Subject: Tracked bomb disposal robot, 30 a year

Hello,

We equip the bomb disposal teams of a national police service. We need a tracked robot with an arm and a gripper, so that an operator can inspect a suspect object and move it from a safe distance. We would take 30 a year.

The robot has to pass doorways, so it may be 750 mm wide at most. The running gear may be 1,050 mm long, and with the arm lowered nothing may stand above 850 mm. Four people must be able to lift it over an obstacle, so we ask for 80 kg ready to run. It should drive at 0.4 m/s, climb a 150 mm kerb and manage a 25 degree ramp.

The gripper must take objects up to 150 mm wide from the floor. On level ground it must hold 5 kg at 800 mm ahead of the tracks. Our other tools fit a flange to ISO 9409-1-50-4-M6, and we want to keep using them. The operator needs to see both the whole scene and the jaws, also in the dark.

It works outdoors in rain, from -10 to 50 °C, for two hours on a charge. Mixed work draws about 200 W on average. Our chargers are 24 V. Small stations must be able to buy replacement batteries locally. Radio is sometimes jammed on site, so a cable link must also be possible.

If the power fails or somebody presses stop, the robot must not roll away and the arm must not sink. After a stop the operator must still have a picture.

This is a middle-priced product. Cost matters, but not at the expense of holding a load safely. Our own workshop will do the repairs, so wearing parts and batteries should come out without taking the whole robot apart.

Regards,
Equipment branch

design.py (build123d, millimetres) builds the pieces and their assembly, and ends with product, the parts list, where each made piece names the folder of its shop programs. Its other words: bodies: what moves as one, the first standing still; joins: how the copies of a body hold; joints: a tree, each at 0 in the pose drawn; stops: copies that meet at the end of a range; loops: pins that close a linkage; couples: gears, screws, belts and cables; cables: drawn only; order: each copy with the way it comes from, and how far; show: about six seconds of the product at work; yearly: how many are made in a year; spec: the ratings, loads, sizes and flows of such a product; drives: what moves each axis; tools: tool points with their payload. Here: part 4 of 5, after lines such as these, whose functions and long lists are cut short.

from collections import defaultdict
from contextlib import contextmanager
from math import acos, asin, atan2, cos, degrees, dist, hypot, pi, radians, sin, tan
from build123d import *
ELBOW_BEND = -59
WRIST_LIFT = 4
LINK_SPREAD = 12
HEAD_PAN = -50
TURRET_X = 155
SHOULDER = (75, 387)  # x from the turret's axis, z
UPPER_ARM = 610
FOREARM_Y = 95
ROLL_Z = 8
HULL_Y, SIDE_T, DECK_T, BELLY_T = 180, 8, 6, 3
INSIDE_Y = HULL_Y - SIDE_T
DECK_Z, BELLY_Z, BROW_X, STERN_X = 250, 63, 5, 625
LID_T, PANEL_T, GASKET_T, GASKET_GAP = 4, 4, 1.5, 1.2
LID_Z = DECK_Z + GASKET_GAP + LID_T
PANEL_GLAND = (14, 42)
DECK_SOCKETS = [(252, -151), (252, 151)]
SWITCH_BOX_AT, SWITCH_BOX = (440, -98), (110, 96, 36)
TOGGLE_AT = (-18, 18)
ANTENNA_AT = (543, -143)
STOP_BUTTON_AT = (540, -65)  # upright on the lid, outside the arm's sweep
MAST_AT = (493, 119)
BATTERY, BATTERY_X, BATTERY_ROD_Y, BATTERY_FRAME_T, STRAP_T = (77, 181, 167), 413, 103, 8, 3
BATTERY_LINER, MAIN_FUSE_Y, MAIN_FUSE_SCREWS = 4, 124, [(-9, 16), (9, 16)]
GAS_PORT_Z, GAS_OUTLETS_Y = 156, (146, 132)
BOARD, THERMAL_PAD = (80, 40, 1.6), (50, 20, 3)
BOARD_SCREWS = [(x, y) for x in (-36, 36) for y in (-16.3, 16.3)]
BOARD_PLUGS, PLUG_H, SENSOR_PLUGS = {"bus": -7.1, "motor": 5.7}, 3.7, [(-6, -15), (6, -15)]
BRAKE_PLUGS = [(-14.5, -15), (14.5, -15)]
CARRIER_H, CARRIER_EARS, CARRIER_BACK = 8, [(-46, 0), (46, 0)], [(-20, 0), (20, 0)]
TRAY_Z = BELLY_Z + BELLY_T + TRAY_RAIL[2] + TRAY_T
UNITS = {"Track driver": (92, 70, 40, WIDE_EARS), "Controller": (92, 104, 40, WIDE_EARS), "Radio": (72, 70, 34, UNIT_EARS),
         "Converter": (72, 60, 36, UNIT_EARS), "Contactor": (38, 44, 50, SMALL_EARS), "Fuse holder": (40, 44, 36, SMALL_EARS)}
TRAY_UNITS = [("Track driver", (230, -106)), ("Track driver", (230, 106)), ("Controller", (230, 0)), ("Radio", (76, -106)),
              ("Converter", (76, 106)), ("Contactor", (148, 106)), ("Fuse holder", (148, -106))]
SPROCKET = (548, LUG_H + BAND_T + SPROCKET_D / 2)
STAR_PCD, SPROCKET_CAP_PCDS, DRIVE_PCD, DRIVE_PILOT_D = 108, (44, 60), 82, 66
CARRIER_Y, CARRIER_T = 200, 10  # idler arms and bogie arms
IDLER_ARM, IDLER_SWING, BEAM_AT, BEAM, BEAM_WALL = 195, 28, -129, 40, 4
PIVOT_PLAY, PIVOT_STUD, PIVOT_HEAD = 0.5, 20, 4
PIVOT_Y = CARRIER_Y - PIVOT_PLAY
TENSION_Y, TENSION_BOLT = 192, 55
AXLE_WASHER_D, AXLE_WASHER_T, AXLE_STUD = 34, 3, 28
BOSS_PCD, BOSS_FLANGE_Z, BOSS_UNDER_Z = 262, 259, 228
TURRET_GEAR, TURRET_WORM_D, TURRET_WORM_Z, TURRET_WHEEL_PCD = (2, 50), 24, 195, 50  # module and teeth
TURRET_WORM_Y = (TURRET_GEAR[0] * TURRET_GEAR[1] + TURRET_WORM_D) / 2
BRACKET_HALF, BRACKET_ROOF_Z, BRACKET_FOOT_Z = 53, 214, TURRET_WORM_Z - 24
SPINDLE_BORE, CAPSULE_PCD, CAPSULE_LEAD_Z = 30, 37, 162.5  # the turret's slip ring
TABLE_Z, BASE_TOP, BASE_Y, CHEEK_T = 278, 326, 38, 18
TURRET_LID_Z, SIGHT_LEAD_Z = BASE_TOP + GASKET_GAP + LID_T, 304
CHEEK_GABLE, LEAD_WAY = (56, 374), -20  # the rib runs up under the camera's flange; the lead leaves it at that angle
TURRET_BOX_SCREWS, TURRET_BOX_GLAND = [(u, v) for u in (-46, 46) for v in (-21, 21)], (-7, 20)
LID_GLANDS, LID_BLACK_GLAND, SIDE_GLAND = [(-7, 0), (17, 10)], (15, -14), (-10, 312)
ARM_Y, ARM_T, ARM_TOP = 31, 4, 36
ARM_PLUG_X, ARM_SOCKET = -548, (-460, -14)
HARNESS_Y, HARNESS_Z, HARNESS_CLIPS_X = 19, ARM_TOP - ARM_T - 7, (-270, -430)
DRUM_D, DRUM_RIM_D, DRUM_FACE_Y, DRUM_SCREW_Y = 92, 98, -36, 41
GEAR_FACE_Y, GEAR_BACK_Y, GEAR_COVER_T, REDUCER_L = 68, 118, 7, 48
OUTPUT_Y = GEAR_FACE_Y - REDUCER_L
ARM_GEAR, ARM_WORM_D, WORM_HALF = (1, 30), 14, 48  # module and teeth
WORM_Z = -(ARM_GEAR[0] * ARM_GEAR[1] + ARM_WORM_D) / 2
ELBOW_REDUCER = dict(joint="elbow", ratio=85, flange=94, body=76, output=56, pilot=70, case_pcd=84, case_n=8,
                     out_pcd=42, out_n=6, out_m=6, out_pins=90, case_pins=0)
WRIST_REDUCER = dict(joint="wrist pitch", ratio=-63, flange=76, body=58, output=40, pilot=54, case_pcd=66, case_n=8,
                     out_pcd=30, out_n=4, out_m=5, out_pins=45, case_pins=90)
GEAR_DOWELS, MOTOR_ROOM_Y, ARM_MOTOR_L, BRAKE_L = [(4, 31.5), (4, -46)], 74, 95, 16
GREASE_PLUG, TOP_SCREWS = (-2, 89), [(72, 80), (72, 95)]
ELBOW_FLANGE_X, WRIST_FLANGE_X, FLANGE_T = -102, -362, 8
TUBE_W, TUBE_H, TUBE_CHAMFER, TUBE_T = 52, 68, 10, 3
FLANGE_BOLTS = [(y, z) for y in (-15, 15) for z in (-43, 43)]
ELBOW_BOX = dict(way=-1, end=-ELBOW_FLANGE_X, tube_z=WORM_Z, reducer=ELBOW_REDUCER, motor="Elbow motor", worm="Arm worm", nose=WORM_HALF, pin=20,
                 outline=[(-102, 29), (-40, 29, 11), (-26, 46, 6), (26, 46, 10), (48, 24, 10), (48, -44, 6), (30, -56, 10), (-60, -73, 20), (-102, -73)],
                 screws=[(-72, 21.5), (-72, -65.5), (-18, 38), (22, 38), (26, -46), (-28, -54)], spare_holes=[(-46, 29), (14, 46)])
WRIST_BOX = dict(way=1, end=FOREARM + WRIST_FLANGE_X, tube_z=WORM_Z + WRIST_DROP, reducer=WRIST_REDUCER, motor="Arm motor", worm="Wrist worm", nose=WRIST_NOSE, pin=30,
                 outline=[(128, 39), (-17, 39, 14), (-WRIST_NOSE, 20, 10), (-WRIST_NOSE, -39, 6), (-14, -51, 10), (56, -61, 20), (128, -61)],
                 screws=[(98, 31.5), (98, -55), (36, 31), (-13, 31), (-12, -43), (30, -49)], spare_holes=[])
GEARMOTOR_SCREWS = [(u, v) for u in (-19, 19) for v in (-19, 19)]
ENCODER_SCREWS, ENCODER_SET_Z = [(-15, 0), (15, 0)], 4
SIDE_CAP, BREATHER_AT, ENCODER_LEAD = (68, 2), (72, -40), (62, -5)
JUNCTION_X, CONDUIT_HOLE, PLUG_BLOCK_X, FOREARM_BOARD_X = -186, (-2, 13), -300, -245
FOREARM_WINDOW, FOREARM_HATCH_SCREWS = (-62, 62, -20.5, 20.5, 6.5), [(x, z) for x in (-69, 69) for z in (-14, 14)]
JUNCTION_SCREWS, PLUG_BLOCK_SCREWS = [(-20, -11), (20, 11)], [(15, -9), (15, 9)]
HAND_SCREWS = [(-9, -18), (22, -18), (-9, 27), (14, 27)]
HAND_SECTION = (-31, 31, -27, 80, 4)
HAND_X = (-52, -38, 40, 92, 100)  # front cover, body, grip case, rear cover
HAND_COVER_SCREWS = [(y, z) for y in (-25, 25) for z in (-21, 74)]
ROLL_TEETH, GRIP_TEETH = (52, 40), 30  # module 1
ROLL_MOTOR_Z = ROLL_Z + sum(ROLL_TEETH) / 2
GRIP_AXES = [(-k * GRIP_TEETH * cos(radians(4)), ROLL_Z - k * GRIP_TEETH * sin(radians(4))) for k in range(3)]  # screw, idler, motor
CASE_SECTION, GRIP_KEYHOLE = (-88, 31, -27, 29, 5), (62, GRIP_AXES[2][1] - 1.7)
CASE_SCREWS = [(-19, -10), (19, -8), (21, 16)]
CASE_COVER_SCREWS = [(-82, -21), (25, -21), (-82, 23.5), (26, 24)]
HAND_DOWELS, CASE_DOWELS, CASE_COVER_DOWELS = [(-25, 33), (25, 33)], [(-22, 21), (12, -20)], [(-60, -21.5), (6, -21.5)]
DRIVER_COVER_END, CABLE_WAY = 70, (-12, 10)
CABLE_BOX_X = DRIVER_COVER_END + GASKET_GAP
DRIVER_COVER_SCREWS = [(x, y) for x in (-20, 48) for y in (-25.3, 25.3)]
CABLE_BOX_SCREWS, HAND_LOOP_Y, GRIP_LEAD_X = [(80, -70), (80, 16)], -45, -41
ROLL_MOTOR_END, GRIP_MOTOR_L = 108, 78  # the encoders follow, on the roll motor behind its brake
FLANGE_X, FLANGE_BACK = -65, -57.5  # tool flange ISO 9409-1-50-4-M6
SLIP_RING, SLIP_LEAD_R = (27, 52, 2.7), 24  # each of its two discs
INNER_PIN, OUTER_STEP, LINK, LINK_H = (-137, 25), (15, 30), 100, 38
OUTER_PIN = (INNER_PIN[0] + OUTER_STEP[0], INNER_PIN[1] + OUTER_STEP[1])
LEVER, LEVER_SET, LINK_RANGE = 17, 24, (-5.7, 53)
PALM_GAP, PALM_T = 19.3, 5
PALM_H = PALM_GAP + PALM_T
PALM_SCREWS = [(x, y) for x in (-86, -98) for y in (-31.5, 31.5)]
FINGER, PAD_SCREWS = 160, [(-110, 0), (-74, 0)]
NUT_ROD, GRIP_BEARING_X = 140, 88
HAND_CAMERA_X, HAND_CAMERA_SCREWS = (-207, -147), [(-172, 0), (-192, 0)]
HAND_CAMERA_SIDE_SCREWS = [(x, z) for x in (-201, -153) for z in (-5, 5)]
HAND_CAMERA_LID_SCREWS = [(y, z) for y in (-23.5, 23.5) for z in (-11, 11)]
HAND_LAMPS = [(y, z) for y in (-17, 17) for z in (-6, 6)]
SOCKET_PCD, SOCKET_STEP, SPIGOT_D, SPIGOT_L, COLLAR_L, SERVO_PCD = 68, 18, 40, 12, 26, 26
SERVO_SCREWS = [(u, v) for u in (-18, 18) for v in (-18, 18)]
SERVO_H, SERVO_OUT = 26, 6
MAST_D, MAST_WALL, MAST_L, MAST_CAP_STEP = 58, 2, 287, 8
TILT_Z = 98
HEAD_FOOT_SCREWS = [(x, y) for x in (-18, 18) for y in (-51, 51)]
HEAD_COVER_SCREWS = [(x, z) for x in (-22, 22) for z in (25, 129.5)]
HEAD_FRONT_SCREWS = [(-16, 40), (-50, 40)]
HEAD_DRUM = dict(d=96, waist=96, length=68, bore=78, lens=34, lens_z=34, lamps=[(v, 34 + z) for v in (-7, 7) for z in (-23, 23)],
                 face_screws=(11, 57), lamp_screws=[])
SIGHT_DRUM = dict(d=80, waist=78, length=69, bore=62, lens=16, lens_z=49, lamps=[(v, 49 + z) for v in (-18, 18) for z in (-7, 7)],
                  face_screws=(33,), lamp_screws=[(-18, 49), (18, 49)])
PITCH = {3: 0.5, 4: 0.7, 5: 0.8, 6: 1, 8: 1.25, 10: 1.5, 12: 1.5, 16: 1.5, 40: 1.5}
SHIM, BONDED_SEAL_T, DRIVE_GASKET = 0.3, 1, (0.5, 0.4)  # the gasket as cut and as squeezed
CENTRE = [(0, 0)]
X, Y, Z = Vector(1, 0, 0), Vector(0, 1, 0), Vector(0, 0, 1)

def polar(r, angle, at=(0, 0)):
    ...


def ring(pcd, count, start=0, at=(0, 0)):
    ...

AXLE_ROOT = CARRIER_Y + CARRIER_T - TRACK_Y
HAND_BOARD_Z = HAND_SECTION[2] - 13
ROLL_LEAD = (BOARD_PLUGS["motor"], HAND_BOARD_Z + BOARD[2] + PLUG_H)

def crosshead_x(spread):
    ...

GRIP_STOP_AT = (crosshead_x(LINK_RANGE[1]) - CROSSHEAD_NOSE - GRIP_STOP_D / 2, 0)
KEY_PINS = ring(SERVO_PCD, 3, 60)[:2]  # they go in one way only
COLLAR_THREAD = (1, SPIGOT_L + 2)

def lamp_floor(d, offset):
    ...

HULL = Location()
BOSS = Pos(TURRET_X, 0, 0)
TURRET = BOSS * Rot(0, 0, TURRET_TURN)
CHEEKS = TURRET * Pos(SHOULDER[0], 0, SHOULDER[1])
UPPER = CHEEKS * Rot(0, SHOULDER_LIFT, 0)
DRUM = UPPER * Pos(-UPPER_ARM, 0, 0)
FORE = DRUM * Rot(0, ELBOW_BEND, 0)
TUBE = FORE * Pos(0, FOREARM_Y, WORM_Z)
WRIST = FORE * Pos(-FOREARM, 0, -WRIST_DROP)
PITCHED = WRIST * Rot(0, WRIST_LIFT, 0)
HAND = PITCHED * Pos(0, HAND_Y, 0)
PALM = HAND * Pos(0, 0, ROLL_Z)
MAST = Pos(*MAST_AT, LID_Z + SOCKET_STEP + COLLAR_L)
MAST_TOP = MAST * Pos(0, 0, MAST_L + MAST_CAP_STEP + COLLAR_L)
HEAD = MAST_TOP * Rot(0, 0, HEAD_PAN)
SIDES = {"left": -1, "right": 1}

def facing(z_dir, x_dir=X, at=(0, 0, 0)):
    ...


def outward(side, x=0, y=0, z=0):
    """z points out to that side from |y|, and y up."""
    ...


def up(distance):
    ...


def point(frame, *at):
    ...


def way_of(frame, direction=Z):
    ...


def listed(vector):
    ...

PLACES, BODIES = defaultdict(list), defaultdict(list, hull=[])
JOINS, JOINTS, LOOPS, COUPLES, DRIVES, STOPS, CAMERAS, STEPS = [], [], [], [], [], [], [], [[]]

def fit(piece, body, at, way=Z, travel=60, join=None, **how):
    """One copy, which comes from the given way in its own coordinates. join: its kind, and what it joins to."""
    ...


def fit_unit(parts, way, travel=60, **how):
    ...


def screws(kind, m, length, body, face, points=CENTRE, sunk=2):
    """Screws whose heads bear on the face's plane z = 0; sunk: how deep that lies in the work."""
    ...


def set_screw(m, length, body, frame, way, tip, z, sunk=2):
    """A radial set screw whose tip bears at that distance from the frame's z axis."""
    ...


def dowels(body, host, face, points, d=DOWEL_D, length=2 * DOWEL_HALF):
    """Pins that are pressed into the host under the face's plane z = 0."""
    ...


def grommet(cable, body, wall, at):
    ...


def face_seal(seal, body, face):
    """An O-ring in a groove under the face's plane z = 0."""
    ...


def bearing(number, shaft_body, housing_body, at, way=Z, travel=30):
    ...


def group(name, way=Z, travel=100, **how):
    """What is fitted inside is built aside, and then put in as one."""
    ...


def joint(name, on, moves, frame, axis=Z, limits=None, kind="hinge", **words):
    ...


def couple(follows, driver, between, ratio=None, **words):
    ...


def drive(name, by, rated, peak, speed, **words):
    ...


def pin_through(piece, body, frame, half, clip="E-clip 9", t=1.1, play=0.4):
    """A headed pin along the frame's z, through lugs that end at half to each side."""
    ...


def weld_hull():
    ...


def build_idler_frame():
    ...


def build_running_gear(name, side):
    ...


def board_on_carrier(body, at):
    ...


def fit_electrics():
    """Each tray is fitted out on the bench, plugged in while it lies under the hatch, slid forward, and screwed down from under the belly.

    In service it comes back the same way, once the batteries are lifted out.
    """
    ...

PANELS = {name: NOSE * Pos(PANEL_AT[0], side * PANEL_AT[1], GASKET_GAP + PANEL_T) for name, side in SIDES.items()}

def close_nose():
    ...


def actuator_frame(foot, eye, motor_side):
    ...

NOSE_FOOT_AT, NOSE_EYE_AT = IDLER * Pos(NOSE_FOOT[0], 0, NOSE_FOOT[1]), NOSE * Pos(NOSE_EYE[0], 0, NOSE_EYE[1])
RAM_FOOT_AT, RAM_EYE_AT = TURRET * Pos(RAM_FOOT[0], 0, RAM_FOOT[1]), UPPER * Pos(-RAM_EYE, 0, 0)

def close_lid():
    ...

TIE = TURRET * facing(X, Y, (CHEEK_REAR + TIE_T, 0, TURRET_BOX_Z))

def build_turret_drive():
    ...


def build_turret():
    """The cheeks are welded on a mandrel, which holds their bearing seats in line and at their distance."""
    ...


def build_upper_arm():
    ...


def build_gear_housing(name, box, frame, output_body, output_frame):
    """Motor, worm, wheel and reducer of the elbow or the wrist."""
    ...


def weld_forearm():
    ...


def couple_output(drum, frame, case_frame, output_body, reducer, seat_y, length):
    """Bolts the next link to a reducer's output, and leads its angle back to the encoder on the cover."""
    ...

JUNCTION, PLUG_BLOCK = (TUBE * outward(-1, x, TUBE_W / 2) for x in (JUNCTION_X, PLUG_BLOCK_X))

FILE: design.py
def build_forearm():
    body, motors = "forearm", {}
    with group(body, way_of(FORE, Y)):
        weld_forearm()
        with group("junction box", way_of(JUNCTION)):
            junction = fit("Junction box", body, JUNCTION)
            fit("Terminal block", body, JUNCTION * up(9), -Z, join=("glue", junction))
            grommet(12, body, junction, JUNCTION * facing(X, Y, (26, *CONDUIT_HOLE)))
        screws("Cap", 3, 25, body, JUNCTION * up(21), JUNCTION_SCREWS)
        fit("Plug block", body, PLUG_BLOCK)
        screws("Cap", 3, 16, body, PLUG_BLOCK * up(12), PLUG_BLOCK_SCREWS)
        fit("Hand plug", body, PLUG_BLOCK * facing(-X, Y, (-24, 0, 12.5)))
        for name, box, frame, output in (("Elbow", ELBOW_BOX, FORE, ("upper arm", DRUM)), ("Wrist", WRIST_BOX, WRIST, ("hand", PITCHED))):
            with group(f"{name.lower()} gearing", way_of(frame, X * -box["way"])):
                motors[name] = build_gear_housing(name, box, frame, *output)
            screws("Cap", 6, 20, body, frame * facing(X * box["way"], Y, (box["way"] * (box["end"] + FLANGE_T), FOREARM_Y, box["tube_z"])), FLANGE_BOLTS)
        screws("Button", 4, 8, body, FORE * up(ELBOW_BOX["outline"][0][1]), [(-x, y) for x, y in TOP_SCREWS])
        wall = TUBE * facing(-Y, X, (FOREARM_BOARD_X, TUBE_W / 2, 0))
        outside = wall * up(-TUBE_T) * Rot(180, 0, 0)
        with group("forearm board", way_of(outside)):
            fit("Forearm hatch", body, wall * up(-TUBE_T))
            board_on_carrier(body, wall)
            screws("Button", 4, 8, body, outside, CARRIER_BACK)
        screws("Button", 3, 8, body, outside, FOREARM_HATCH_SCREWS)
        for box, frame in ((ELBOW_BOX, FORE), (WRIST_BOX, WRIST)):
            cap = frame * facing(Y, X, (box["way"] * BREATHER_AT[0], GEAR_BACK_Y + GEAR_COVER_T, BREATHER_AT[1]))
            fit("Desiccant cap", body, cap)
            screws("Cap", 3, 25, body, cap * up(20), ENCODER_SCREWS)
    couple_output("Elbow drum-1", DRUM, FORE, "upper arm", ELBOW_REDUCER, 8, 25)
    fit("Wrist drum", "hand", PITCHED * facing(Y), -Z)
    couple_output("Wrist drum-1", PITCHED, WRIST, "hand", WRIST_REDUCER, 12, 20)
    joint("elbow", "upper arm", body, DRUM * Pos(0, 45, 0), Y, (-150 - ELBOW_BEND, 120 - ELBOW_BEND))
    joint("wrist pitch", body, "hand", WRIST * Pos(0, 45, 0), Y, (-90 - WRIST_LIFT, 90 - WRIST_LIFT))
    drive("elbow", motors["Elbow"], 110, 156, 16.5, brake=True)
    drive("wrist pitch", motors["Wrist"], 35, 70, 22, brake=True)


def build_roll():
    axis = PALM * facing(X, Z)
    motor_axis = HAND * facing(X, -Z, (0, 0, ROLL_MOTOR_Z))
    meshed = motor_axis * Rot(0, 0, 180 / ROLL_TEETH[1])
    with group("hand body", way_of(HAND, -Y)):
        housing = fit("Hand body", "hand", HAND)
        dowels("hand", housing, HAND * facing(-X, -Y, (HAND_X[1], 0, 0)), HAND_DOWELS)
        dowels("hand", housing, HAND * facing(X, Y, (HAND_X[2], 0, 0)), CASE_DOWELS)
        *motor, _, _ = fit_unit([("Roll gearmotor", "hand", motor_axis), ("Roll gearmotor shaft", "roll pinion", meshed),
                                 ("Roll brake", "hand", motor_axis * up(ROLL_MOTOR_END)),
                                 ("Roll encoder", "hand", motor_axis * up(ROLL_MOTOR_END + BRAKE_L))], way_of(axis), 90)
        screws("Button", 4, 12, "hand", motor_axis * up(-16) * Rot(180, 0, 0), ring(32, 4, 45))
        pinion = fit("Roll pinion", "roll pinion", meshed, -Z)
        set_screw(4, 6, "roll pinion", meshed, -X, 4, -22, sunk=25)
        fit("Blanking plug 9", "hand", HAND * Pos(-22, 0, HAND_SECTION[3]), join=("press", housing))
        with group("roll shaft", way_of(axis, -Z)):
            cover = fit("Hand cover", "hand", HAND)
            bearing("7004", "palm", "hand", axis * up(-50))
            brushes, rings = fit_unit([("Slip ring stator", "hand", axis * up(HAND_X[0] - SLIP_RING[2])), ("Slip ring rotor", "palm", axis * up(FLANGE_BACK))],
                                      way_of(axis, -Z))
            JOINS.append([brushes, cover, "glue"])
            fit("Roll seal", "hand", axis * up(FLANGE_BACK), -Z, join=("press", cover))
            shaft = fit("Roll shaft", "palm", axis, -Z, 110, join=("glue", rings))
            grommet(3, "palm", shaft, PALM * facing(-X, Y, (FLANGE_X, 0, -SLIP_LEAD_R)))
            fit("Roll key", "palm", axis * Pos(7.8, 0, -35), X, 8, join=("press", shaft))
            gear = fit("Roll gear", "palm", axis, travel=90)
            set_screw(4, 6, "palm", axis, -X, 10, -22)
            fit("Roll shim", "palm", axis * up(-18), travel=70)
            fit("Roll circlip", "palm", axis * up(SHIM - 18), travel=70, join=("snap", shaft))
        screws("Cap", 4, 16, "hand", HAND * facing(-X, -Y, (HAND_X[0] + 4.5, 0, 0)), HAND_COVER_SCREWS)
        bearing("7003", "palm", "hand", axis * up(30))
    screws("Cap", 5, 65, "hand", HAND * outward(-1, y=25), HAND_SCREWS)
    joint("wrist roll", "hand", "palm", axis)
    joint("roll pinion", "hand", "roll pinion", motor_axis)
    couple("roll pinion", "wrist roll", [pinion, gear], -ROLL_TEETH[0] / ROLL_TEETH[1])
    drive("wrist roll", motor, 10, 15, 60, brake=True)


def build_grip_drive():
    row = Vector(0, GRIP_AXES[1][0], GRIP_AXES[1][1] - ROLL_Z)
    screw_axis, idler_axis, motor_axis = (HAND * facing(X, row, (0, y, z)) for y, z in GRIP_AXES)
    rear = HAND * facing(X, Y)
    with group("grip case", way_of(rear)):
        case = fit("Grip case", "hand", HAND)
        flange = HAND * facing(-X, Y, (HAND_X[2], *GRIP_AXES[2]))
        dowels("hand", case, rear * up(HAND_X[3]), CASE_COVER_DOWELS)
        *motor, _ = fit_unit([("Grip gearmotor", "hand", flange), ("Grip gearmotor shaft", "grip pinion", motor_axis * up(HAND_X[2]) * Rot(180, 0, 0)),
                              ("Grip encoder", "hand", flange * up(GRIP_MOTOR_L))], way_of(flange))
        screws("Cap", 4, 12, "hand", flange * up(6), GEARMOTOR_SCREWS)
    screws("Cap", 4, 25, "hand", rear * up(56), CASE_SCREWS, sunk=40)
    bearing("7200", "grip screw", "hand", screw_axis * up(47), travel=60)
    pinion = fit("Grip gear", "grip pinion", motor_axis)
    set_screw(4, 6, "grip pinion", motor_axis, X, 3.3, 62, sunk=25)
    fit("Blanking plug 5.5", "hand", HAND * outward(-1, GRIP_KEYHOLE[0], -CASE_SECTION[0], GRIP_KEYHOLE[1]), join=("press", case))
    fit("Washer M8", "hand", idler_axis * up(56.2))
    idler = fit("Grip gear", "grip idler", idler_axis * Rot(0, 0, 180 / GRIP_TEETH))
    fit("Gear stud", "hand", idler_axis, join=("glue", case))
    with group("grip screw", way_of(rear)):
        screw = fit("Grip screw", "grip screw", screw_axis)
        gear = fit("Grip gear", "grip screw", screw_axis)
        set_screw(4, 6, "grip screw", screw_axis, X, 3.3, 62)
    fit("Grip shim", "grip screw", screw_axis * up(74))
    fit("Grip sleeve", "grip screw", screw_axis)
    bearing("7200", "grip screw", "hand", screw_axis * up(GRIP_BEARING_X))
    fit("Grip cover", "hand", HAND, X)
    screws("Cap", 3, 12, "hand", rear * up(HAND_X[4] - 3), CASE_COVER_SCREWS)
    under = HAND * facing(-Z, -X, (0, 0, HAND_SECTION[2]))
    with group("hand board", way_of(under)):
        cover = fit("Driver cover", "hand", HAND)
        grommet(3, "hand", cover, HAND * outward(-1, GRIP_LEAD_X, 29, ROLL_LEAD[1]))
        board = HAND * Pos(10, 0, HAND_BOARD_Z)
        fit("Thermal pad", "hand", board, join=("glue", cover))
        fit("Driver board", "hand", board)
        screws("Button", 3, 6, "hand", board * up(BOARD[2]), BOARD_SCREWS)
    screws("Cap", 3, 25, "hand", under * up(18), [(-x, y) for x, y in DRIVER_COVER_SCREWS])
    fit("Cable box gasket", "hand", rear * up(DRIVER_COVER_END), join=("glue", cover))
    with group("cable box", way_of(rear)):
        box = fit("Cable box", "hand", HAND)
        fit("Terminal block", "hand", HAND * Pos(89, HAND_LOOP_Y, HAND_SECTION[2] - 21), join=("glue", box))
        grommet(3, "hand", box, HAND * facing(X, Y, (100, *ROLL_LEAD)))
        grommet(10, "hand", box, HAND * facing(-X, Y, (CABLE_BOX_X, HAND_LOOP_Y, HAND_BOARD_Z)))
    screws("Cap", 3, 25, "hand", under * up(19), [(-x, y) for x, y in CABLE_BOX_SCREWS])
    for name, axis in (("grip screw", screw_axis), ("grip idler", idler_axis), ("grip pinion", motor_axis)):
        joint(name, "hand", name, axis * up(60))
    couple("grip screw", "grip", [screw, "Nut rod-1"], 360 / PITCH[8])
    couple("grip idler", "grip screw", [idler, gear], -1)
    couple("grip pinion", "grip idler", [pinion, idler], -1)
    # The nut turns with the palm: the controller turns the screw along with the roll, and the opening is the difference of their absolute encoders.
    drive("grip", motor, 2200, 2800, 3.8, **{"with": "wrist roll"})


def fit_camera(body, housing, lens_at, lamp_places, module="Camera module", lens=16):
    """Lens and lamps are sealed into their bores; z looks out."""
    CAMERAS.append((body, lens_at, lens, lamp_places))
    fit(module, body, lens_at, travel=80, join=("glue", housing))
    for at in lamp_places:
        fit("LED lamp", body, at, travel=15, join=("glue", housing))


HAND_CAMERA = PALM * up(-PALM_H - 16)


def build_gripper():
    fit("Flange pin", "palm", PALM * facing(X, Y, (FLANGE_X - 6, 0, 25)), -Z, join=("press", "Roll shaft-1"))
    fit("Palm block", "palm", PALM, -X)
    screws("Cap", 6, 16, "palm", PALM * facing(-X, Y, (-74, 0, 0)), ring(50, 4, 45))
    head = PALM * Pos(crosshead_x(LINK_SPREAD), 0, 0)
    with group("nut rod", way_of(PALM, -X), 160):
        crosshead = fit("Crosshead", "crosshead", head)
        fit("Nut rod", "crosshead", head * facing(X, Z, (24, 0, 0)), join=("glue", crosshead))  # screwed in with strong thread lock
    joint("grip", "palm", "crosshead", PALM, -X, [crosshead_x(LINK_SPREAD) - crosshead_x(end) for end in LINK_RANGE], "slide")
    halves = {"left": PALM * Rot(180, 0, 0), "right": PALM}
    for name, half in halves.items():
        for kind, pivot in (("Inner", INNER_PIN), ("Outer", OUTER_PIN)):
            body, at = f"{name} {kind.lower()} link", half * Pos(*pivot) * Rot(0, 0, -LINK_SPREAD)
            with group(body, way_of(half, Y)):
                link = fit(f"{kind} link", body, at)
                for x in (0, -LINK):
                    for z, way in ((-LINK_H / 2, -Z), (LINK_H / 2 - 10, Z)):
                        fit("Link bush", body, at * Pos(x, 0, z), way, 15, join=("press", link))
                if kind == "Inner":
                    tip = at * Pos(*polar(LEVER, LEVER_SET - 90))
                    fit("Lever pin", body, tip * up(-16), join=("press", link))
                    LOOPS.append({"between": ["crosshead", body], "type": "slot", "at": listed(tip.position),
                                  "axis": listed(way_of(half)), "along": listed(way_of(half, Y))})
            joint(body, "palm", body, at)
    fit("Palm plate", "palm", PALM * up(PALM_GAP))
    stop = fit("Grip stop", "palm", PALM * Pos(*GRIP_STOP_AT), -Z)
    STOPS.append({"joint": "grip", "at": round(crosshead_x(LINK_SPREAD) - crosshead_x(LINK_RANGE[1]), 6), "between": [crosshead, stop]})
    with group("hand camera", way_of(PALM, -Z)):
        case = fit("Hand camera case", "palm", HAND_CAMERA)
        front, lid = HAND_CAMERA * facing(-X, Y, (HAND_CAMERA_X[0], 0, 0)), HAND_CAMERA * facing(X, Y, (HAND_CAMERA_X[1], 0, 0))
        fit_camera("palm", case, front * up(-30), [front * Pos(u, v, -4) for u, v in HAND_LAMPS])
        fit("Hand camera lid", "palm", lid)
        screws("Button", 3, 10, "palm", lid * up(4), HAND_CAMERA_LID_SCREWS)
        for side in SIDES.values():
            screws("Button", 3, 5, "palm", HAND_CAMERA * facing(Y * side, X, (0, side * 28, 0)), HAND_CAMERA_SIDE_SCREWS)
        fit("Camera plug", "palm", lid * up(4))
        fit("Palm plate", "palm", PALM * up(-PALM_H))
        screws("Button", 4, 10, "palm", PALM * up(-PALM_GAP), HAND_CAMERA_SCREWS)
    for half in halves.values():
        screws("Button", 5, 12, "palm", half * up(PALM_H), PALM_SCREWS)
    for name, half in halves.items():
        body, at = f"{name} finger", half * Pos(*polar(LINK, 180 - LINK_SPREAD, INNER_PIN))
        upright = Rot(180 * (name == "left"), 0, 0)
        with group(body, way_of(half, -X)):
            finger = fit("Finger", body, at)
            face = at * outward(-1, y=9)
            fit("Finger pad", body, face, join=("glue", finger))
            screws("Button", 4, 16, body, face * up(2.5), PAD_SCREWS[:1])
            screws("Button", 4, 8, body, face * up(2.5), PAD_SCREWS[1:])
            floor = at * facing(Y, X, (PAD_SCREWS[0][0], -2, 0))
            fit("Finger washer", body, floor)
            fit("Nut M4", body, floor * up(1))
        for carrier, pivot in (("palm", half * Pos(*INNER_PIN)), ("palm", half * Pos(*OUTER_PIN)), (body, at), (body, at * Pos(*OUTER_STEP))):
            pin_through("Link pin", carrier, pivot * upright * Rot(0, 0, 180), PALM_H, "E-clip 5", 0.7, 0.3)
        joint(body, f"{name} inner link", body, at)
        LOOPS.append({"between": [f"{name} outer link", body], "at": listed(point(at, *OUTER_STEP)), "axis": listed(way_of(at))})


# ================================================================ Cameras
def fit_socket(body, at, sealed=False):
    """The inserts are potted; only the socket that stands over the hull's inside needs its O-ring."""
    with group(f"{body} socket", way_of(at), 60):
        socket = fit("Accessory socket", body, at)
        fit("Socket insert", body, at * up(SOCKET_STEP), join=("glue", socket))
        if sealed:
            face_seal("Spigot O-ring", body, at * Rot(180, 0, 0))
    screws("Cap", 4, 12, body, at * up(6), ring(SOCKET_PCD, 4, 45))


def fit_collar(body, top):
    """A keyed stem with the connector's other half, screwed under the face at top; it holds the lock collar captive."""
    step_face = top * up(-COLLAR_L)
    mouth = step_face * up(SPIGOT_L) * Rot(180, 0, 0)
    with group(f"plug {len(PLACES['Plug stem']) + 1}", way_of(mouth), 60):
        stem = fit("Plug stem", body, step_face)
        fit("Plug insert", body, step_face * up(SPIGOT_L), -Z, join=("glue", stem))
        dowels(body, stem, mouth, [(u, -v) for u, v in KEY_PINS], 4)
        fit("Lock collar", body, step_face)
    screws("Button", 4, 16, body, mouth * up(-3), ring(SERVO_PCD, 3), sunk=16)


def build_drum(name, body, at, sizes, module, module_length):
    d, length = sizes["d"], sizes["length"]
    drum = fit(f"{name} drum", body, at, travel=80)
    screws("Cap", 4, 10, body, at * up(5), ring(SERVO_PCD, 3))
    lens_front = round((d * d - sizes["lens"] ** 2) ** 0.5 / 2)
    fit_camera(body, drum, at * facing(X, Y, (lens_front - module_length, 0, sizes["lens_z"])),
               [at * facing(X, Y, (lamp_floor(d, v), v, z)) for v, z in sizes["lamps"]], module, sizes["lens"])
    screws("Button", 3, 6, body, at * facing(X, Y, (d / 2, 0, 0)), [(0, z) for z in sizes["face_screws"]])
    for v, z in sizes["lamp_screws"]:
        screws("Set", 3, 4, body, at * facing(X, Y, (lamp_floor(d, v) + 4, v, z)))
    fit(f"{name} drum cover", body, at * up(length))
    screws("Button", 3, 10, body, at * up(length + 3), ring((d + sizes["bore"]) / 2, 3, 60))


SIGHT = CHEEKS * facing(-Y, -X, (0, -BASE_Y - CHEEK_T - SOCKET_STEP - COLLAR_L, 0))
TILT = HEAD * facing(Y, -X, (0, -11, TILT_Z))


def build_shoulder_camera():
    fit_socket("turret", SIGHT * up(-SOCKET_STEP - COLLAR_L))
    face = SIGHT * up(7 + SERVO_H)
    with group("shoulder camera", way_of(SIGHT)):
        fit("Sight housing", "turret", SIGHT)
        fit_collar("turret", SIGHT)
        servo = fit_unit([("Camera servo", "turret", face), ("Camera servo output", "sight", face)], way_of(face))
        screws("Cap", 3, 30, "turret", face, SERVO_SCREWS)
        build_drum("Sight", "sight", face * up(SERVO_OUT), SIGHT_DRUM, "Camera module", 30)
    joint("sight tilt", "turret", "sight", face, -Z, (-45, 90))
    drive("sight tilt", servo, 1, 2, 10)


def build_mast():
    fit_socket("hull", Pos(*MAST_AT, LID_Z), sealed=True)
    with group("mast"):
        tube = fit("Mast tube", "hull", MAST * up(4))
        for end in (MAST * up(4) * Rot(180, 0, 0), MAST * up(MAST_L - 4)):
            fit("Mast plug", "hull", end, join=("weld", tube))
        fit_collar("hull", MAST)
        cap = fit("Mast cap", "hull", MAST * up(MAST_L))
        fit("Socket insert", "hull", MAST * up(MAST_L + MAST_CAP_STEP), join=("glue", cap))
        screws("Cap", 4, 20, "hull", MAST * up(MAST_L + 12), ring(SERVO_PCD, 3))
    with group("camera head"):
        fit("Head foot", "head", HEAD)
        down = up(SERVO_OUT) * Rot(180, 0, 0)
        pan = fit_unit([("Camera servo", "head", HEAD * down), ("Camera servo output", "hull", MAST_TOP * down)], Z)
        screws("Cap", 3, 30, "head", HEAD * up(SERVO_OUT + SERVO_H), SERVO_SCREWS)
        fit_collar("hull", MAST_TOP)
        fit("Head body", "head", HEAD)
        screws("Cap", 3, 16, "head", HEAD * up(7) * Rot(180, 0, 0), HEAD_FOOT_SCREWS)
        screws("Button", 3, 6, "head", HEAD * facing(-X, Y, (-30, 0, 0)), [(y, -z) for y, z in HEAD_FRONT_SCREWS])
        tilt = fit_unit([("Camera servo", "head", TILT), ("Camera servo output", "head drum", TILT)], way_of(TILT, -Z), 80)
        screws("Cap", 3, 30, "head", TILT * up(-SERVO_H) * Rot(180, 0, 0), SERVO_SCREWS)
        cover = HEAD * outward(-1, y=67)
        fit("Head cover", "head", cover)
        screws("Button", 3, 10, "head", cover * up(3), HEAD_COVER_SCREWS)
        build_drum("Head", "head drum", TILT * up(SERVO_OUT), HEAD_DRUM, "Zoom camera", 70)
    joint("camera pan", "hull", "head", HEAD, limits=(-180 - HEAD_PAN, 180 - HEAD_PAN))
    joint("camera tilt", "head", "head drum", TILT, limits=(-45, 90))
    drive("camera pan", pan, 1, 2, 10)
    drive("camera tilt", tilt, 1, 2, 10)


# ================================================================ Order of assembly
weld_hull()
build_idler_frame()
for side_name, side_sign in SIDES.items():
    build_running_gear(side_name, side_sign)
build_turret_drive()
fit_electrics()
close_nose()
close_lid()
build_turret()
build_upper_arm()
build_forearm()
build_roll()
build_grip_drive()
build_gripper()
fit_socket("upper arm", DRUM * outward(-1, y=-DRUM_FACE_Y))
build_shoulder_camera()
build_mast()


# ================================================================ Cables
CABLES, BEND = [], 3.4  # bend radius in diameters
RED, DARK, PALE = "red rubber", "black rubber", "#c9c9c2 plastic"


def wire(d, finish, *legs):
    """A cable along corners (x, y, z), or (x, y, z, radius) where it sweeps. A leg is a body, its frame, and corners in that frame."""
    corners = [(body, point(frame, *p[:3]), p[3] if p[3:] else BEND * d) for body, frame, *points in legs for p in points]
    ways = [(b[1] - a[1]).normalized() for a, b in zip(corners, corners[1:])]
    through = [(*corners[0][:2], ways[0])]
    for (body, at, radius), come, go in zip(corners[1:], ways, ways[1:]):
        back = radius * tan(radians(come.get_angle(go)) / 2)
        through += [(body, at - come * back, come), (body, at + go * back, go)][back < 0.1:]
    through.append((*corners[-1][:2], ways[-1]))
    CABLES.append({"d": d, "finish": finish, "through": [[body, listed(at), listed(way)] for body, at, way in through]})


def terminal(unit, u=0, v=0, side=-1):
    x, y = [at for name, at in TRAY_UNITS if name == unit][side > 0]
    return x + u, y + v, TRAY_Z + UNITS[unit][2] - 10 * (abs(v) > 8)


def rising(at, z):
    return [at, (*at[:2], z)]


def falling(at, z):
    return rising(at, z)[::-1]


def jumper(d, finish, a, b, z):
    wire(d, finish, ("hull", HULL, *rising(a, z), *falling(b, z)))


def plug(kind, end, out=0, rise=0):
    """A point in front of a driver board's plug, in the board's frame."""
    return end * (BOARD[0] / 2 + out), end * BOARD_PLUGS[kind], BOARD[2] + PLUG_H + rise


def hull_plug(number, kind, end, z):
    return "hull", PLACES["Driver board"][number], plug(kind, end), plug(kind, end, 21), plug(kind, end, 21, z - TRAY_Z - CARRIER_H - BOARD[2] - PLUG_H)


def sensor_plug(number, rise):
    return rising((*SENSOR_PLUGS[number], BOARD[2]), rise)


def wire_supply():
    front, rear, z = BATTERY_X - 64, BATTERY_X + 64, BELLY_Z + BELLY_T + BATTERY[2] - 8
    for x, way in ((front, -1), (rear, 1)):
        wire(6, RED, ("hull", HULL, (x, 77, z), (x, 92, z), (x, MAIN_FUSE_Y, z + 17), (BATTERY_X + way * 28, MAIN_FUSE_Y, z + 17)))
    wire(6, RED, ("hull", HULL, (front, -77, z), (front, -112, z), (285, -102, 200), *falling(terminal("Fuse holder", 12, 4), 200)))
    wire(6, DARK, ("hull", HULL, (rear, -77, z), (rear, -124, z), (285, -124, 200), *falling(terminal("Fuse holder", 12, -4), 200)))
    for finish, u in ((RED, 4), (DARK, -4)):
        jumper(6, finish, terminal("Fuse holder", u - 8, 4), terminal("Contactor", u - 8, -4), 152)
        for side in SIDES.values():
            jumper(5, finish, terminal("Contactor", 9 + u, 4 * side), terminal("Track driver", u - 32, u, side), 151 + u / 2)
    jumper(5, RED, terminal("Contactor", 0, -15), terminal("Fuse holder", 2, 15), 140)
    jumper(3, RED, terminal("Controller", -30, 4), terminal("Contactor", -12, 5), 160)
    jumper(4, DARK, terminal("Fuse holder", -12, -4), terminal("Converter", 26), 140)
    jumper(4, RED, terminal("Converter", -26), terminal("Radio", -26), 134)
    jumper(4, RED, terminal("Converter", 12), terminal("Controller", -38, 4), 144)
    jumper(4, PALE, terminal("Radio", 24), terminal("Controller", -38, -4), 145)
    wire(4, DARK, ("hull", HULL, *rising(terminal("Radio", 0), 210), (300, -132, 210), *falling((*ANTENNA_AT, LID_Z - 5), 210)))
    for at, unit in zip(DECK_SOCKETS, (terminal("Fuse holder", 3, -4), terminal("Controller", 14, 4))):
        jumper(5, DARK, (*at, DECK_Z - 14), unit, 166)
    box, half = Pos(*SWITCH_BOX_AT, LID_Z + GASKET_GAP), SWITCH_BOX[0] / 2
    (v, z), (stop_x, stop_y) = TOGGLE_AT, STOP_BUTTON_AT
    wire(3, RED, ("hull", HULL, *rising(terminal("Fuse holder", 12, -15), 188), (320, -96, 188)),
         ("hull", box, (-5, 2, 188 - LID_Z), (-5, 2, z - 3), (-28, v, z - 3), (12 - half, v, z - 3)))
    wire(3, RED, ("hull", box, (12 - half, v + 3, z + 3), (-28, v + 3, z + 3), (2, 4, z + 3), (2, 4, 182 - LID_Z)),
         ("hull", HULL, (70, -94, 182), (70, 112, 182), *falling(terminal("Converter", 26, 6), 182)))
    wire(2, RED, ("hull", box, (12 - half, v, z + 3), (-25, v, z + 3), (5, -4, z + 3), (5, -4, 212 - LID_Z)),
         ("hull", HULL, (505, -102, 212), *falling((stop_x + 4, stop_y, LID_Z - 20), 212)))
    wire(3, RED, ("hull", HULL, *rising((stop_x - 4, stop_y, LID_Z - 20), 200), (505, -110, 200), (413, -113, 180), (300, -113, 166),
                  *falling(terminal("Controller", 36, -4), 166)))
    wire(4, DARK, ("hull", HULL, *rising(terminal("Controller", -30, -4), 137), (40, 60, 150)), ("hull", PANELS["right"], (0, 0, -50), (0, 0, 3)))


def lay_gas_hoses():
    """The batteries vent outside the hull; each hose ends pointing down."""
    z = BELLY_Z + BELLY_T + GAS_PORT_Z
    for way, y in zip((-1, 1), GAS_OUTLETS_Y):
        x = BATTERY_X + way * BATTERY[0] / 2
        wire(6, PALE, ("hull", HULL, (x, BATTERY[1] / 2 - 4, z), (x, y, z), (STERN_X + 23, y, z), (STERN_X + 23, y, z - 25)))


def wire_hull_drives():
    for side in SIDES.values():
        for d, u, run, y, radius in ((8, 14, 122, 62, 40), (3, 26, 131, 34, 35), (3, 36, 137, 16, 20)):
            wire(d, DARK, ("hull", HULL, *rising(terminal("Track driver", u, 0, side), 160), (320, side * run, 160), (480, side * run, 184),
                           (SPROCKET[0], side * run, 184), *falling((SPROCKET[0], side * y, SPROCKET[1] + radius), 184)))
        jumper(3, PALE, terminal("Controller", -4, 4 * side), terminal("Track driver", -4, 0, side), 134)
    for number, u in enumerate((-16, -10, -4)):
        wire(5, RED, hull_plug(number, "bus", -1, 128 + 6 * number), ("hull", HULL, *falling(terminal("Fuse holder", u, -15), 128 + 6 * number)))
        wire(3, PALE, hull_plug(number, "bus", 1, 141 - 4 * number), ("hull", HULL, *falling(terminal("Controller", u - 8, -4), 141 - 4 * number)))
    motor = (TURRET_X + BRACKET_HALF + 85, TURRET_WORM_Y, TURRET_WORM_Z - 22)
    wire(5, DARK, hull_plug(2, "motor", 1, 136), ("hull", HULL, *falling(motor, 136)))
    wire(3, PALE, ("hull", PLACES["Driver board"][2], *sensor_plug(1, 45)), ("hull", BOSS, *falling((62, 0, BOSS_UNDER_Z - 14), 170)))
    ram = actuator_frame(NOSE_FOOT_AT, NOSE_EYE_AT, -1)
    wire(6, PALE, hull_plug(0, "motor", 1, 160), ("hull", PANELS["left"] * Pos(*PANEL_GLAND), (0, 0, -60), (0, 0, 46), (-84, -72, 44, 26)),
         ("nose actuator", ram, (10, 96, 62, 40), (46, 38, 40), (46, 20, 40)))


def wire_turret():
    """Every lead ends on each side of the slip ring."""
    def to_rotor(heading):
        return "hull", BOSS, (*polar(13, heading), CAPSULE_LEAD_Z)

    def to_gland(bore, gland, height):
        return "turret", TURRET, (*bore, top), (*bore, top + 10), (*gland, top + 30), (*gland, height)

    top, channel, outer = TABLE_Z + 6, HARNESS_Z, BASE_Y + CHEEK_T
    for start, heading, bore, gland, y in ((terminal("Fuse holder", 12, 15), -85, (6, 6), LID_GLANDS[1], HARNESS_Y),
                                           (terminal("Controller", 2), 0, (-7, 0), LID_GLANDS[0], -HARNESS_Y)):
        wire(10, PALE, ("hull", HULL, *rising(start, CAPSULE_LEAD_Z)), to_rotor(heading))
        wire(10, PALE, to_gland(bore, gland, 372),
             ("upper arm", UPPER, (-40, y, channel), (-470, y, channel), (-515, y / 4, channel), (ARM_PLUG_X + 6, y / 4, channel)))
    ram = actuator_frame(RAM_FOOT_AT, RAM_EYE_AT, 1)
    wire(6, PALE, hull_plug(1, "motor", -1, CAPSULE_LEAD_Z), to_rotor(-130))
    wire(6, PALE, to_gland((4, -8), LID_BLACK_GLAND, 364),
         ("upper arm", UPPER, (-40, -22, 6), (-176, -16, -4)), ("shoulder actuator", ram, (70, -8, 156), (23, -8, 156)))
    wire(4, DARK, ("hull", PLACES["Driver board"][1], *sensor_plug(0, CAPSULE_LEAD_Z - TRAY_Z - CARRIER_H)), to_rotor(-170))
    wire(4, DARK, ("turret", TURRET, (-4, 11, top), (-4, 11, top + 4), (SIDE_GLAND[0], 11, SIDE_GLAND[1]), (SIDE_GLAND[0], outer + 20, SIDE_GLAND[1]),
                   (SHOULDER[0] - 16, outer + 20, SHOULDER[1] - 14)))
    wire(4, DARK, ("hull", HULL, *rising(terminal("Controller", -14, 7), CAPSULE_LEAD_Z)), to_rotor(45))
    wire(4, DARK, ("turret", TURRET, (11, -3, top), (11, -3, SIGHT_LEAD_Z), (36, 0, SIGHT_LEAD_Z), (76, 0, SIGHT_LEAD_Z)),
         ("turret", TIE, (0, 0, -20), (0, 0, 8), (6, 0, 32), (-22, 6, 32), (-22, 6, 14)))
    (v, out), (x, z) = TURRET_BOX_GLAND, polar(50, LEAD_WAY, SHOULDER)
    wire(4, DARK, ("turret", TIE, (-27, v, 11), (-38, v, out), (-100, v, out)),
         ("turret", TURRET, (x, 3 - outer, z), (SHOULDER[0], 3 - outer, SHOULDER[1]), (SHOULDER[0], -outer - SOCKET_STEP, SHOULDER[1])))


def wire_arm():
    insert = DRUM_FACE_Y - SOCKET_STEP
    wire(3, DARK, ("upper arm", UPPER, (ARM_PLUG_X, -4, ARM_TOP - 16), (ARM_PLUG_X, -10, 0), (-UPPER_ARM, -10, 0), (-UPPER_ARM, insert, 0)))
    wire(3, DARK, ("upper arm", UPPER, (ARM_PLUG_X + 5, 5, ARM_TOP - 16), (-520, 14, 15), (ARM_SOCKET[0], 14, ARM_SOCKET[1]),
                   (ARM_SOCKET[0], ARM_Y - ARM_T, ARM_SOCKET[1])))
    wire(12, PALE, ("upper arm", UPPER, (ARM_PLUG_X, -9, ARM_TOP + 19), (-552, -66, 50), (-536, -136, -66, 60), (-550, -46, -146, 70)),
         ("forearm", JUNCTION, (74, *CONDUIT_HOLE, 50), (5, *CONDUIT_HOLE)))
    board = PLACES["Driver board"][3]
    wire(5, RED, ("forearm", JUNCTION, (0, 5, 9)), ("forearm", board, plug("bus", 1, 19), plug("bus", 1)))
    wire(4, RED, ("forearm", board, plug("bus", -1), plug("bus", -1, 16)), ("forearm", PLUG_BLOCK, (0, 0, 12.5), (-16, 0, 12.5)))
    wire(4, RED, ("forearm", JUNCTION, (0, -3, 9), (0, -3, -16)), ("forearm", PLUG_BLOCK, (0, -4, -16), (0, -4, 12.5), (-16, -3, 12.5)))
    for number, (frame, box) in enumerate(((WRIST, WRIST_BOX), (FORE, ELBOW_BOX))):
        way, outside = box["way"], GEAR_BACK_Y + GEAR_COVER_T + 12
        tail = WORM_HALF + ARM_MOTOR_L + BRAKE_L
        wire(5, DARK, ("forearm", board, plug("motor", -way), plug("motor", -way, 10)),
             ("forearm", frame, (way * (tail + 8), FOREARM_Y, WORM_Z + 18), (way * (WORM_HALF + 75), FOREARM_Y, WORM_Z + 18)))
        wire(3, DARK, ("forearm", board, *rising((*BRAKE_PLUGS[number], BOARD[2]), 20)), ("forearm", frame, (way * tail, FOREARM_Y, WORM_Z - 9)))
        x, z = ENCODER_LEAD
        wire(3, PALE, ("forearm", board, *sensor_plug(number, 29)),
             ("forearm", frame, (way * 166, FOREARM_Y + 16, WORM_Z + 17), (way * x, FOREARM_Y + 15, z), (way * x, outside, z), (way * 20, outside, z)))

def wire_hand():
    under, board = HAND_BOARD_Z, PLACES["Driver board"][4]
    wire(10, PALE, ("forearm", PLUG_BLOCK, (-76, 0, 12.5), (-100, 0, 12.5)),
         ("hand", HAND, (40, 75, -66), (-50, 50, -72), (-45, HAND_LOOP_Y, -68), (30, HAND_LOOP_Y, under), (84, HAND_LOOP_Y, under)))
    front, rear = HAND_CAMERA_X
    wire(3, DARK, ("palm", HAND_CAMERA, (front + 30, 0, 0), (rear - 2, 0, 0)))
    wire(3, PALE, ("palm", HAND_CAMERA, (rear + 50, 0, 0), (rear + 55, 0, 0)), ("palm", PALM, (FLANGE_X - 6, 0, -SLIP_LEAD_R), (FLANGE_BACK, 0, -SLIP_LEAD_R)))
    brush_z, run_z = ROLL_Z - SLIP_LEAD_R, HAND_SECTION[2] - 1.8
    wire(2, DARK, ("hand", HAND, (HAND_X[0], 0, brush_z), (-47.5, 0, brush_z), (-41, 0, run_z), (80, 0, run_z), (89, -34, run_z), (89, HAND_LOOP_Y, under + 6)))
    wire(5, RED, ("hand", board, plug("bus", 1), plug("bus", 1, 39)), ("hand", HAND, (89, -33, under + 2)))
    wire(3, DARK, ("hand", board, plug("motor", 1), plug("motor", 1, 61), plug("motor", 1, 61, 68.5)))
    wire(1.5, DARK, ("hand", board, *rising((*BRAKE_PLUGS[1], BOARD[2]), 8), plug("motor", 1, -1)))  # the brake's cores join the roll motor's cable
    y, z = GRIP_AXES[2]
    wire(3, DARK, ("hand", board, plug("motor", -1), plug("motor", -1, 11)), ("hand", HAND, (GRIP_LEAD_X, y, ROLL_LEAD[1]), (GRIP_LEAD_X, y, z - 22)))


def wire_cameras():
    wire(5, DARK, ("hull", HULL, *rising(terminal("Controller", 36, 4), 150), (320, 112, 150), *falling((*MAST_AT, LID_Z + SOCKET_STEP), 200)))
    drum = TILT * up(SERVO_OUT)
    back = 2 * SPIGOT_L - COLLAR_L  # of a plug insert
    wire(5, DARK, ("hull", MAST, (0, 0, back), (0, 0, MAST_L + MAST_CAP_STEP)))
    wire(3, DARK, ("hull", MAST_TOP, (0, 0, back)), ("head", HEAD, (0, 0, 40), (0, -54, 40), (0, -54, TILT_Z)),
         ("head drum", drum, (0, 0, HEAD_DRUM["lens_z"] - HEAD_DRUM["lens"] / 2)))
    wire(3, DARK, ("turret", SIGHT, (0, 0, back)),
         ("sight", SIGHT * up(7 + SERVO_H + SERVO_OUT), (0, 0, 18), (14, 0, SIGHT_DRUM["lens_z"] - SIGHT_DRUM["lens"] / 2)))
    for body, lens_at, d, lamps in CAMERAS:
        for lamp in lamps:
            u, v, z = (lens_at.inverse() * lamp).position
            share = d / 2 / hypot(u, v)
            wire(1.5, RED, (body, lens_at, (u, v, z), (u, v, z - 15), (u * share, v * share, z - 15)))


wire_supply()
lay_gas_hoses()
wire_hull_drives()
wire_turret()
wire_arm()
wire_hand()
wire_cameras()
# ================================================================ Materials and finishes
GREEN, SILVER, GREY, STEEL, YELLOW = "#124a38 paint", "#d9dadd anodised aluminium", "#77736a anodised aluminium", "stainless steel", "#c9a11f plastic"
SHEET, BILLET, STRONG, TEMPERED = "aluminium 5052-H32", "aluminium 6061-T6", "aluminium 7075-T6", "alloy steel 42CrMo4"  # the bar comes tempered to 30 HRC
MADE = [
    (SHEET, GREEN, ["Hull side left", "Hull side right", "Belly", "Deck", "Deck pad", "Bulkhead", "Floor tray", "Rear tray", "Battery frame", "Battery strap", "Lid",
                    "Nose panel left", "Nose panel right", "Idler arm", "Idler lug", "Arm plate left", "Arm plate right", "Arm back", "Arm throat",
                    "Arm tie", "Arm rest", "Forearm shell left", "Forearm shell right", "Forearm flange", "Forearm gusset", "Forearm hatch", "Head cover",
                    "Hand camera lid", "Slip ring stay", "Stern lug"]),
    (BILLET, GREEN, ["Lifting boss", "Switch box", "Reel hook", "Hub cap", "Idler beam", "Bogie arm", "Bogie sleeve", "Bogie stop", "Drive housing",
                     "Sprocket cap", "Turret boss", "Shoulder hub", "Elbow drum", "Driver cover", "Hand camera case", "Mast tube", "Mast plug", "Head foot",
                     "Head body", "Head drum", "Head drum cover", "Sight housing", "Sight drum", "Sight drum cover", "Shaft collar", "Tray rail",
                     "Idler boss", "Turret box", "Stern grip"]),
    (BILLET, SILVER, ["Nose lug", "Board carrier", "Wheel hub", "Pin spacer", "Worm bracket", "Turret worm cap", "Encoder plate", "Turret lid",
                      "Elbow housing", "Wrist housing", "Elbow cover", "Wrist cover", "Desiccant cap", "Bearing cap", "Junction box", "Plug block",
                      "Wrist drum", "Hand body", "Hand cover", "Grip case", "Grip cover", "Cable box", "Palm block", "Palm plate",
                      "Accessory socket", "Lock collar", "Plug stem", "Mast cap", "Plate frame"]),
    (BILLET, GREY, ["Turret base", "Cheek left", "Cheek right", "Cheek tie", "Sprocket star", "Rating plate"]),
    (STRONG, SILVER, ["Turret spindle", "Cross shaft", "Bogie pin", "Outer link", "Inner link", "Finger"]),
    (STRONG, GREEN, ["Sprocket hub"]),
    ("stainless steel 304", STEEL, ["Rail", "Rail nose", "Rail plug", "Rail bracket", "Rail foot", "Axle washer", "Encoder shaft"]),
    ("stainless steel 303", STEEL, ["Drive spacer", "Shoulder pin", "Input shaft", "Roll shaft", "Gear stud", "Grip sleeve"]),
    (TEMPERED, "nickel", ["Wheel axle", "Idler pivot", "Long pin", "Foot pin", "Short pin", "Crosshead", "Grip stop"]),
    (TEMPERED, "blackened steel", ["Drive shaft", "Roll gear", "Roll pinion", "Grip screw"]),
    (TEMPERED, "polished steel", ["Turret worm", "Arm worm", "Wrist worm"]),  # flanks induction-hardened; all gearing runs in polyglycol gear grease
    ("phosphor bronze", "bronze", ["Grip gear", "Nut rod"]),
    ("FR4", "green plastic", ["Driver board"]),
    ("TPU", YELLOW, ["Tyre", "Sprocket disc"]),  # hard cast polyurethane, 65 Shore D
    ("rubber", "#c4ae58 rubber", ["Track"]),  # millable polyurethane rubber, 90 Shore A, pressed onto its carcass
    ("rubber NBR", "black rubber", ["Finger pad"]),
    ("rubber EPDM", "black rubber", ["Lid gasket", "Panel gasket", "Switch box gasket", "Turret lid gasket", "Cable box gasket", "Battery liner"]),
    ("rubber NBR", "black rubber", ["Drive gasket"]),  # aramid fibre sheet bound with NBR
]


def thread(male, m, a, b, points=CENTRE):
    return [{"male": male, "d": m, "pitch": PITCH[m], "from": listed((u, v, a)), "to": listed((u, v, b))} for u, v in points]


SHAFT_END = CARRIER_Y + CARRIER_T + 0.2
MADE_THREADS = {
    "Wheel axle": thread(True, 10, AXLE_ROOT - 3, AXLE_ROOT - AXLE_STUD),
    "Idler pivot": thread(True, 12, -3, -PIVOT_STUD),
    "Idler boss": thread(False, 12, PIVOT_Y - HULL_Y, PIVOT_Y - HULL_Y - PIVOT_STUD - 3),
    "Cross shaft": thread(False, 10, SHAFT_END, SHAFT_END - AXLE_STUD - 3) + thread(False, 10, -SHAFT_END, AXLE_STUD + 3 - SHAFT_END),
    "Battery frame": thread(False, 6, BATTERY_FRAME_T, 0, [(0, -BATTERY_ROD_Y), (0, BATTERY_ROD_Y)]),
    "Idler beam": [{"male": False, "d": 6, "pitch": PITCH[6], "from": [-BEAM / 2, y, 0], "to": [BEAM_WALL - BEAM / 2, y, 0]} for y in (-TENSION_Y, TENSION_Y)],
    "Encoder shaft": thread(True, 4, 0, 10),
    "Elbow drum": thread(False, 4, OUTPUT_Y, 8),
    "Wrist drum": thread(False, 4, OUTPUT_Y, 6),
    "Grip screw": thread(True, 8, 10, 42),
    "Nut rod": thread(True, 8, -2, -10) + thread(False, 8, NUT_ROD, NUT_ROD - 28),
    "Accessory socket": thread(True, SPIGOT_D, SOCKET_STEP + SPIGOT_L, SOCKET_STEP + 2.5),
    "Mast cap": thread(True, SPIGOT_D, MAST_CAP_STEP + SPIGOT_L, MAST_CAP_STEP + 2.5),
    "Lock collar": thread(False, SPIGOT_D, *COLLAR_THREAD),
    "Crosshead": [{"male": False, "d": 8, "pitch": PITCH[8], "from": [24, 0, 0], "to": [14, 0, 0]}],
}


def bought(name, grams, finish=STEEL, material="steel", threads=None):
    return {"bought": name, "grams": grams, "finish": finish, "material": material, **({"threads": threads} if threads else {})}


TRACK_DRIVE = "planetary gearbox 60:1 with brushless motor 24 V 250 W 3000 rpm, spring brake 2 N m and encoder"
BELTING = "woven polyamide belting 46 x 3, 8 N/mm at 1 %, made up to length with five riveted stainless hinges"
SLEW_BEARING = "crossed roller bearing RU124X, 80 x 165 x 22"
TURRET_MOTOR = "DC gear motor 24 V 60 W, 20:1, 3 N m, 140 rpm, with encoder and suppressor"
GRIP_MOTOR = "DC gear motor 24 V 60 W, 33:1, 2.5 N m, 180 rpm, with suppressor and battery-free multi-turn absolute encoder, 3.3 V serial"
ROLL_MOTOR_NAME = "DC gear motor 24 V 20 W, 300:1, 8 N m, 13 rpm, with spring brake 0.1 N m, suppressor and battery-free multi-turn absolute encoder, 3.3 V serial"
ARM_MOTOR = "DC motor 24 V 90 W, 0.1 N m, 7000 rpm, 35 mm, with encoder, suppressor and spring brake 0.4 N m"
ELBOW_MOTOR = "DC motor 24 V 150 W, 0.2 N m, 7000 rpm, 40 mm, with encoder, suppressor and spring brake 0.4 N m"
ELBOW_GEAR = "cycloidal reducer 85:1, 110 N m at 250 rpm in, hollow shaft, sealed, with crossed roller bearing"
WRIST_GEAR = "cycloidal reducer 63:1, 35 N m, hollow shaft, sealed, with crossed roller bearing"
SHOULDER_RAM = "linear actuator 24 V 120 W, 4000 N, 4800 N peak at 6 A, 16 mm/s unloaded, stroke 250, self-locking screw, limit switches, IP66"
NOSE_RAM = "linear actuator 24 V 50 W, 2700 N, 3400 N peak at 3 A, 7.5 mm/s unloaded, stroke 75, self-locking screw, potentiometer, IP66"
ENCODER = "magnetic absolute encoder 24 V, 14 bit, CANopen, 42 mm, magnet hub 4 mm, IP67"
SERVO = "hollow-shaft worm servo actuator 12 V 5 W, 1 N m, CAN, with encoder and sealed bearings"
CAPSULE = "capsule slip ring 30 x 84 with flange, 6 rings 10 A and 12 rings 2 A, keyed plugs at both ends"
PANCAKE = "pancake slip ring 27 x 52 x 5.5, 4 rings 2 A, adhesive backs"
ANTENNA = "whip antenna 433 MHz on an M12 base"
WHITE, BLACK, BLUE = "#dcdddf paint", "black plastic", "#3f6fd0 plastic"
BOUGHT = {
    "Track gearbox": bought(TRACK_DRIVE, 1300, threads=thread(False, 6, INSIDE_Y, 160, ring(DRIVE_PCD, 4, 45))),
    "Track planet carrier": bought(TRACK_DRIVE, 750),
    "Track motor stator": bought(TRACK_DRIVE, 950, "black paint"),
    "Track motor rotor": bought(TRACK_DRIVE, 600),
    "Track brake": bought(TRACK_DRIVE, 400),
    "Track encoder": bought(TRACK_DRIVE, 40, BLACK),
    "Track carcass": bought(BELTING, 480, "#7d797b rubber", "fabric"),
    "Track hinge pin": bought("grooved clevis pin 4 x 56, A2", 6, material="stainless steel 304"),
    "Slew bearing outer ring": bought(SLEW_BEARING, 1450),
    "Slew bearing inner ring": bought(SLEW_BEARING, 1150),
    "Turret wheel": bought("throated worm wheel, module 2, 50 teeth, for a single-start worm of 24 mm, CuSn12, finish-bored", 780, "bronze", "phosphor bronze"),
    "Arm wheel": bought("throated worm wheel, module 1, 30 teeth, for a single-start worm of 14 mm, CuSn12, bore 10 with set screw hole", 74, "bronze",
                        "phosphor bronze", [{"male": False, "d": 4, "pitch": PITCH[4], "from": [10, 0, 10], "to": [5, 0, 10]}]),
    "Turret gearmotor": bought(TURRET_MOTOR, 640),
    "Turret gearmotor shaft": bought(TURRET_MOTOR, 110),
    "Grip gearmotor": bought(GRIP_MOTOR, 470),
    "Grip encoder": bought(GRIP_MOTOR, 30),
    "Grip gearmotor shaft": bought(GRIP_MOTOR, 90),
    "Roll gearmotor": bought(ROLL_MOTOR_NAME, 540, threads=thread(False, 4, -10, -1, ring(32, 4, 45))),
    "Roll gearmotor shaft": bought(ROLL_MOTOR_NAME, 70),
    "Roll encoder": bought(ROLL_MOTOR_NAME, 40),
    "Roll brake": bought(ROLL_MOTOR_NAME, 50),
    "Elbow motor stator": bought(ELBOW_MOTOR, 370, "black paint"),
    "Elbow motor rotor": bought(ELBOW_MOTOR, 140, "copper"),
    "Elbow motor brake": bought(ELBOW_MOTOR, 55),
    "Arm motor brake": bought(ARM_MOTOR, 55),
    "Arm motor stator": bought(ARM_MOTOR, 270, "black paint"),
    "Arm motor rotor": bought(ARM_MOTOR, 100, "copper"),
    "Elbow reducer case": bought(ELBOW_GEAR, 620, SILVER),
    "Elbow reducer output": bought(ELBOW_GEAR, 780, threads=thread(False, 6, OUTPUT_Y, OUTPUT_Y + 15, ring(ELBOW_REDUCER["out_pcd"], 6))),
    "Elbow reducer input": bought(ELBOW_GEAR, 70),
    "Wrist reducer case": bought(WRIST_GEAR, 330, SILVER),
    "Wrist reducer output": bought(WRIST_GEAR, 350, threads=thread(False, 5, OUTPUT_Y, OUTPUT_Y + 15, ring(WRIST_REDUCER["out_pcd"], 4))),
    "Wrist reducer input": bought(WRIST_GEAR, 70),
    "Shoulder actuator": bought(SHOULDER_RAM, 1900, WHITE, "aluminium"),
    "Shoulder actuator rod": bought(SHOULDER_RAM, 480, WHITE),
    "Nose actuator": bought(NOSE_RAM, 1000, "#c4c6cb paint", "aluminium"),
    "Nose actuator rod": bought(NOSE_RAM, 240),
    "Joint encoder": bought(ENCODER, 55, SILVER, "aluminium"),
    "Joint encoder hub": bought(ENCODER, 12, threads=[{"male": False, "d": 3, "pitch": PITCH[3], "from": [0, 7, ENCODER_SET_Z], "to": [0, 2, ENCODER_SET_Z]}]),
    "Turret encoder ring": bought("magnetic encoder ring 62 x 74 x 8", 60, BLACK),
    "Turret encoder head": bought("absolute encoder read head 24 V, CANopen", 25, BLACK, "aluminium"),
    "Turret slip ring body": bought(CAPSULE, 110, BLACK, "aluminium"),
    "Turret slip ring rotor": bought(CAPSULE, 60, BLACK, "aluminium"),
    "Slip ring stator": bought(PANCAKE, 12, BLACK, "FR4"),
    "Slip ring rotor": bought(PANCAKE, 12, BLACK, "FR4"),
    "Camera servo": bought(SERVO, 110, "black paint", "aluminium"),
    "Camera servo output": bought(SERVO, 60, threads=thread(False, 4, SERVO_OUT, 0.3, ring(SERVO_PCD, 3))),
    "Camera module": bought("sealed bullet camera 12 V 1 W, 16 x 30", 15, "#14161c paint", "aluminium"),
    "Zoom camera": bought("sealed zoom camera 12 V 3 W, 34 x 70", 110, "#3a3c42 paint", "aluminium"),
    "LED lamp": bought("sealed LED lamp 12 V 0.5 W, 8 x 4", 1, "#e8e060 plastic", "PC"),
    "Battery": bought("sealed lead battery 12 V 20 Ah, 181 x 77 x 167, central gas outlet at either end, one plugged", 5900, "#2c2e33 plastic", "ABS"),
    "Track driver": bought("brushless motor driver 24 V 30 A with brake output, CAN", 300, "black paint", "aluminium"),
    "Controller": bought("embedded controller 12 V 10 W with CAN, inertial sensor, video encoder and watchdog relay", 380, SILVER, "aluminium"),
    "Radio": bought("radio modem and video transmitter 12 V 8 W, external antenna", 260, SILVER, "aluminium"),
    "Converter": bought("DC/DC converter 24 V to 12 V 5 A and 5 V 3 A", 240, "#3b5a8c paint", "aluminium"),
    "Contactor": bought("two-pole contactor 24 V 80 A with coil diode", 200, BLACK, "PA6"),
    "Main fuse": bought("in-line holder with MIDI fuse 50 A", 35, BLACK, "PA6"),
    "Fuse holder": bought("fuse holder with self-resetting electronic fuses 3 A, 5 A, 5 A, 7.5 A, 10 A, 10 A and 15 A, and studs", 80, "#b02a22 plastic", "PA6"),
    "Terminal block": bought("spring terminal block 6 poles 16 A, pitch 3.5, adhesive base", 5, "#d08a2c plastic", "PA6"),
    "Intercom": bought("intercom unit 12 V 2 W, sealed box 92 x 54 x 24", 110, "#3a3a40 plastic", "ASA"),
    "Main switch": bought("sealed toggle switch 24 V 10 A, M12", 25, threads=thread(True, 12, 0, -12)),
    "Emergency stop button": bought("latching emergency stop button 24 V 3 A, 40 mm mushroom head, M16, IP67", 40, "#c0281e plastic", "PA6", thread(True, 16, 0, -20)),
    "Deck connector": bought("sealed panel connector 24 V 10 A with cap, M16", 35, BLUE, "PA6", thread(True, 16, 0, -14)),
    "Arm connector": bought("sealed accessory connector 24 V 3 A with cap, M12", 12, "#2f8fe0 plastic", "PA6", thread(True, 12, 0, -4)),
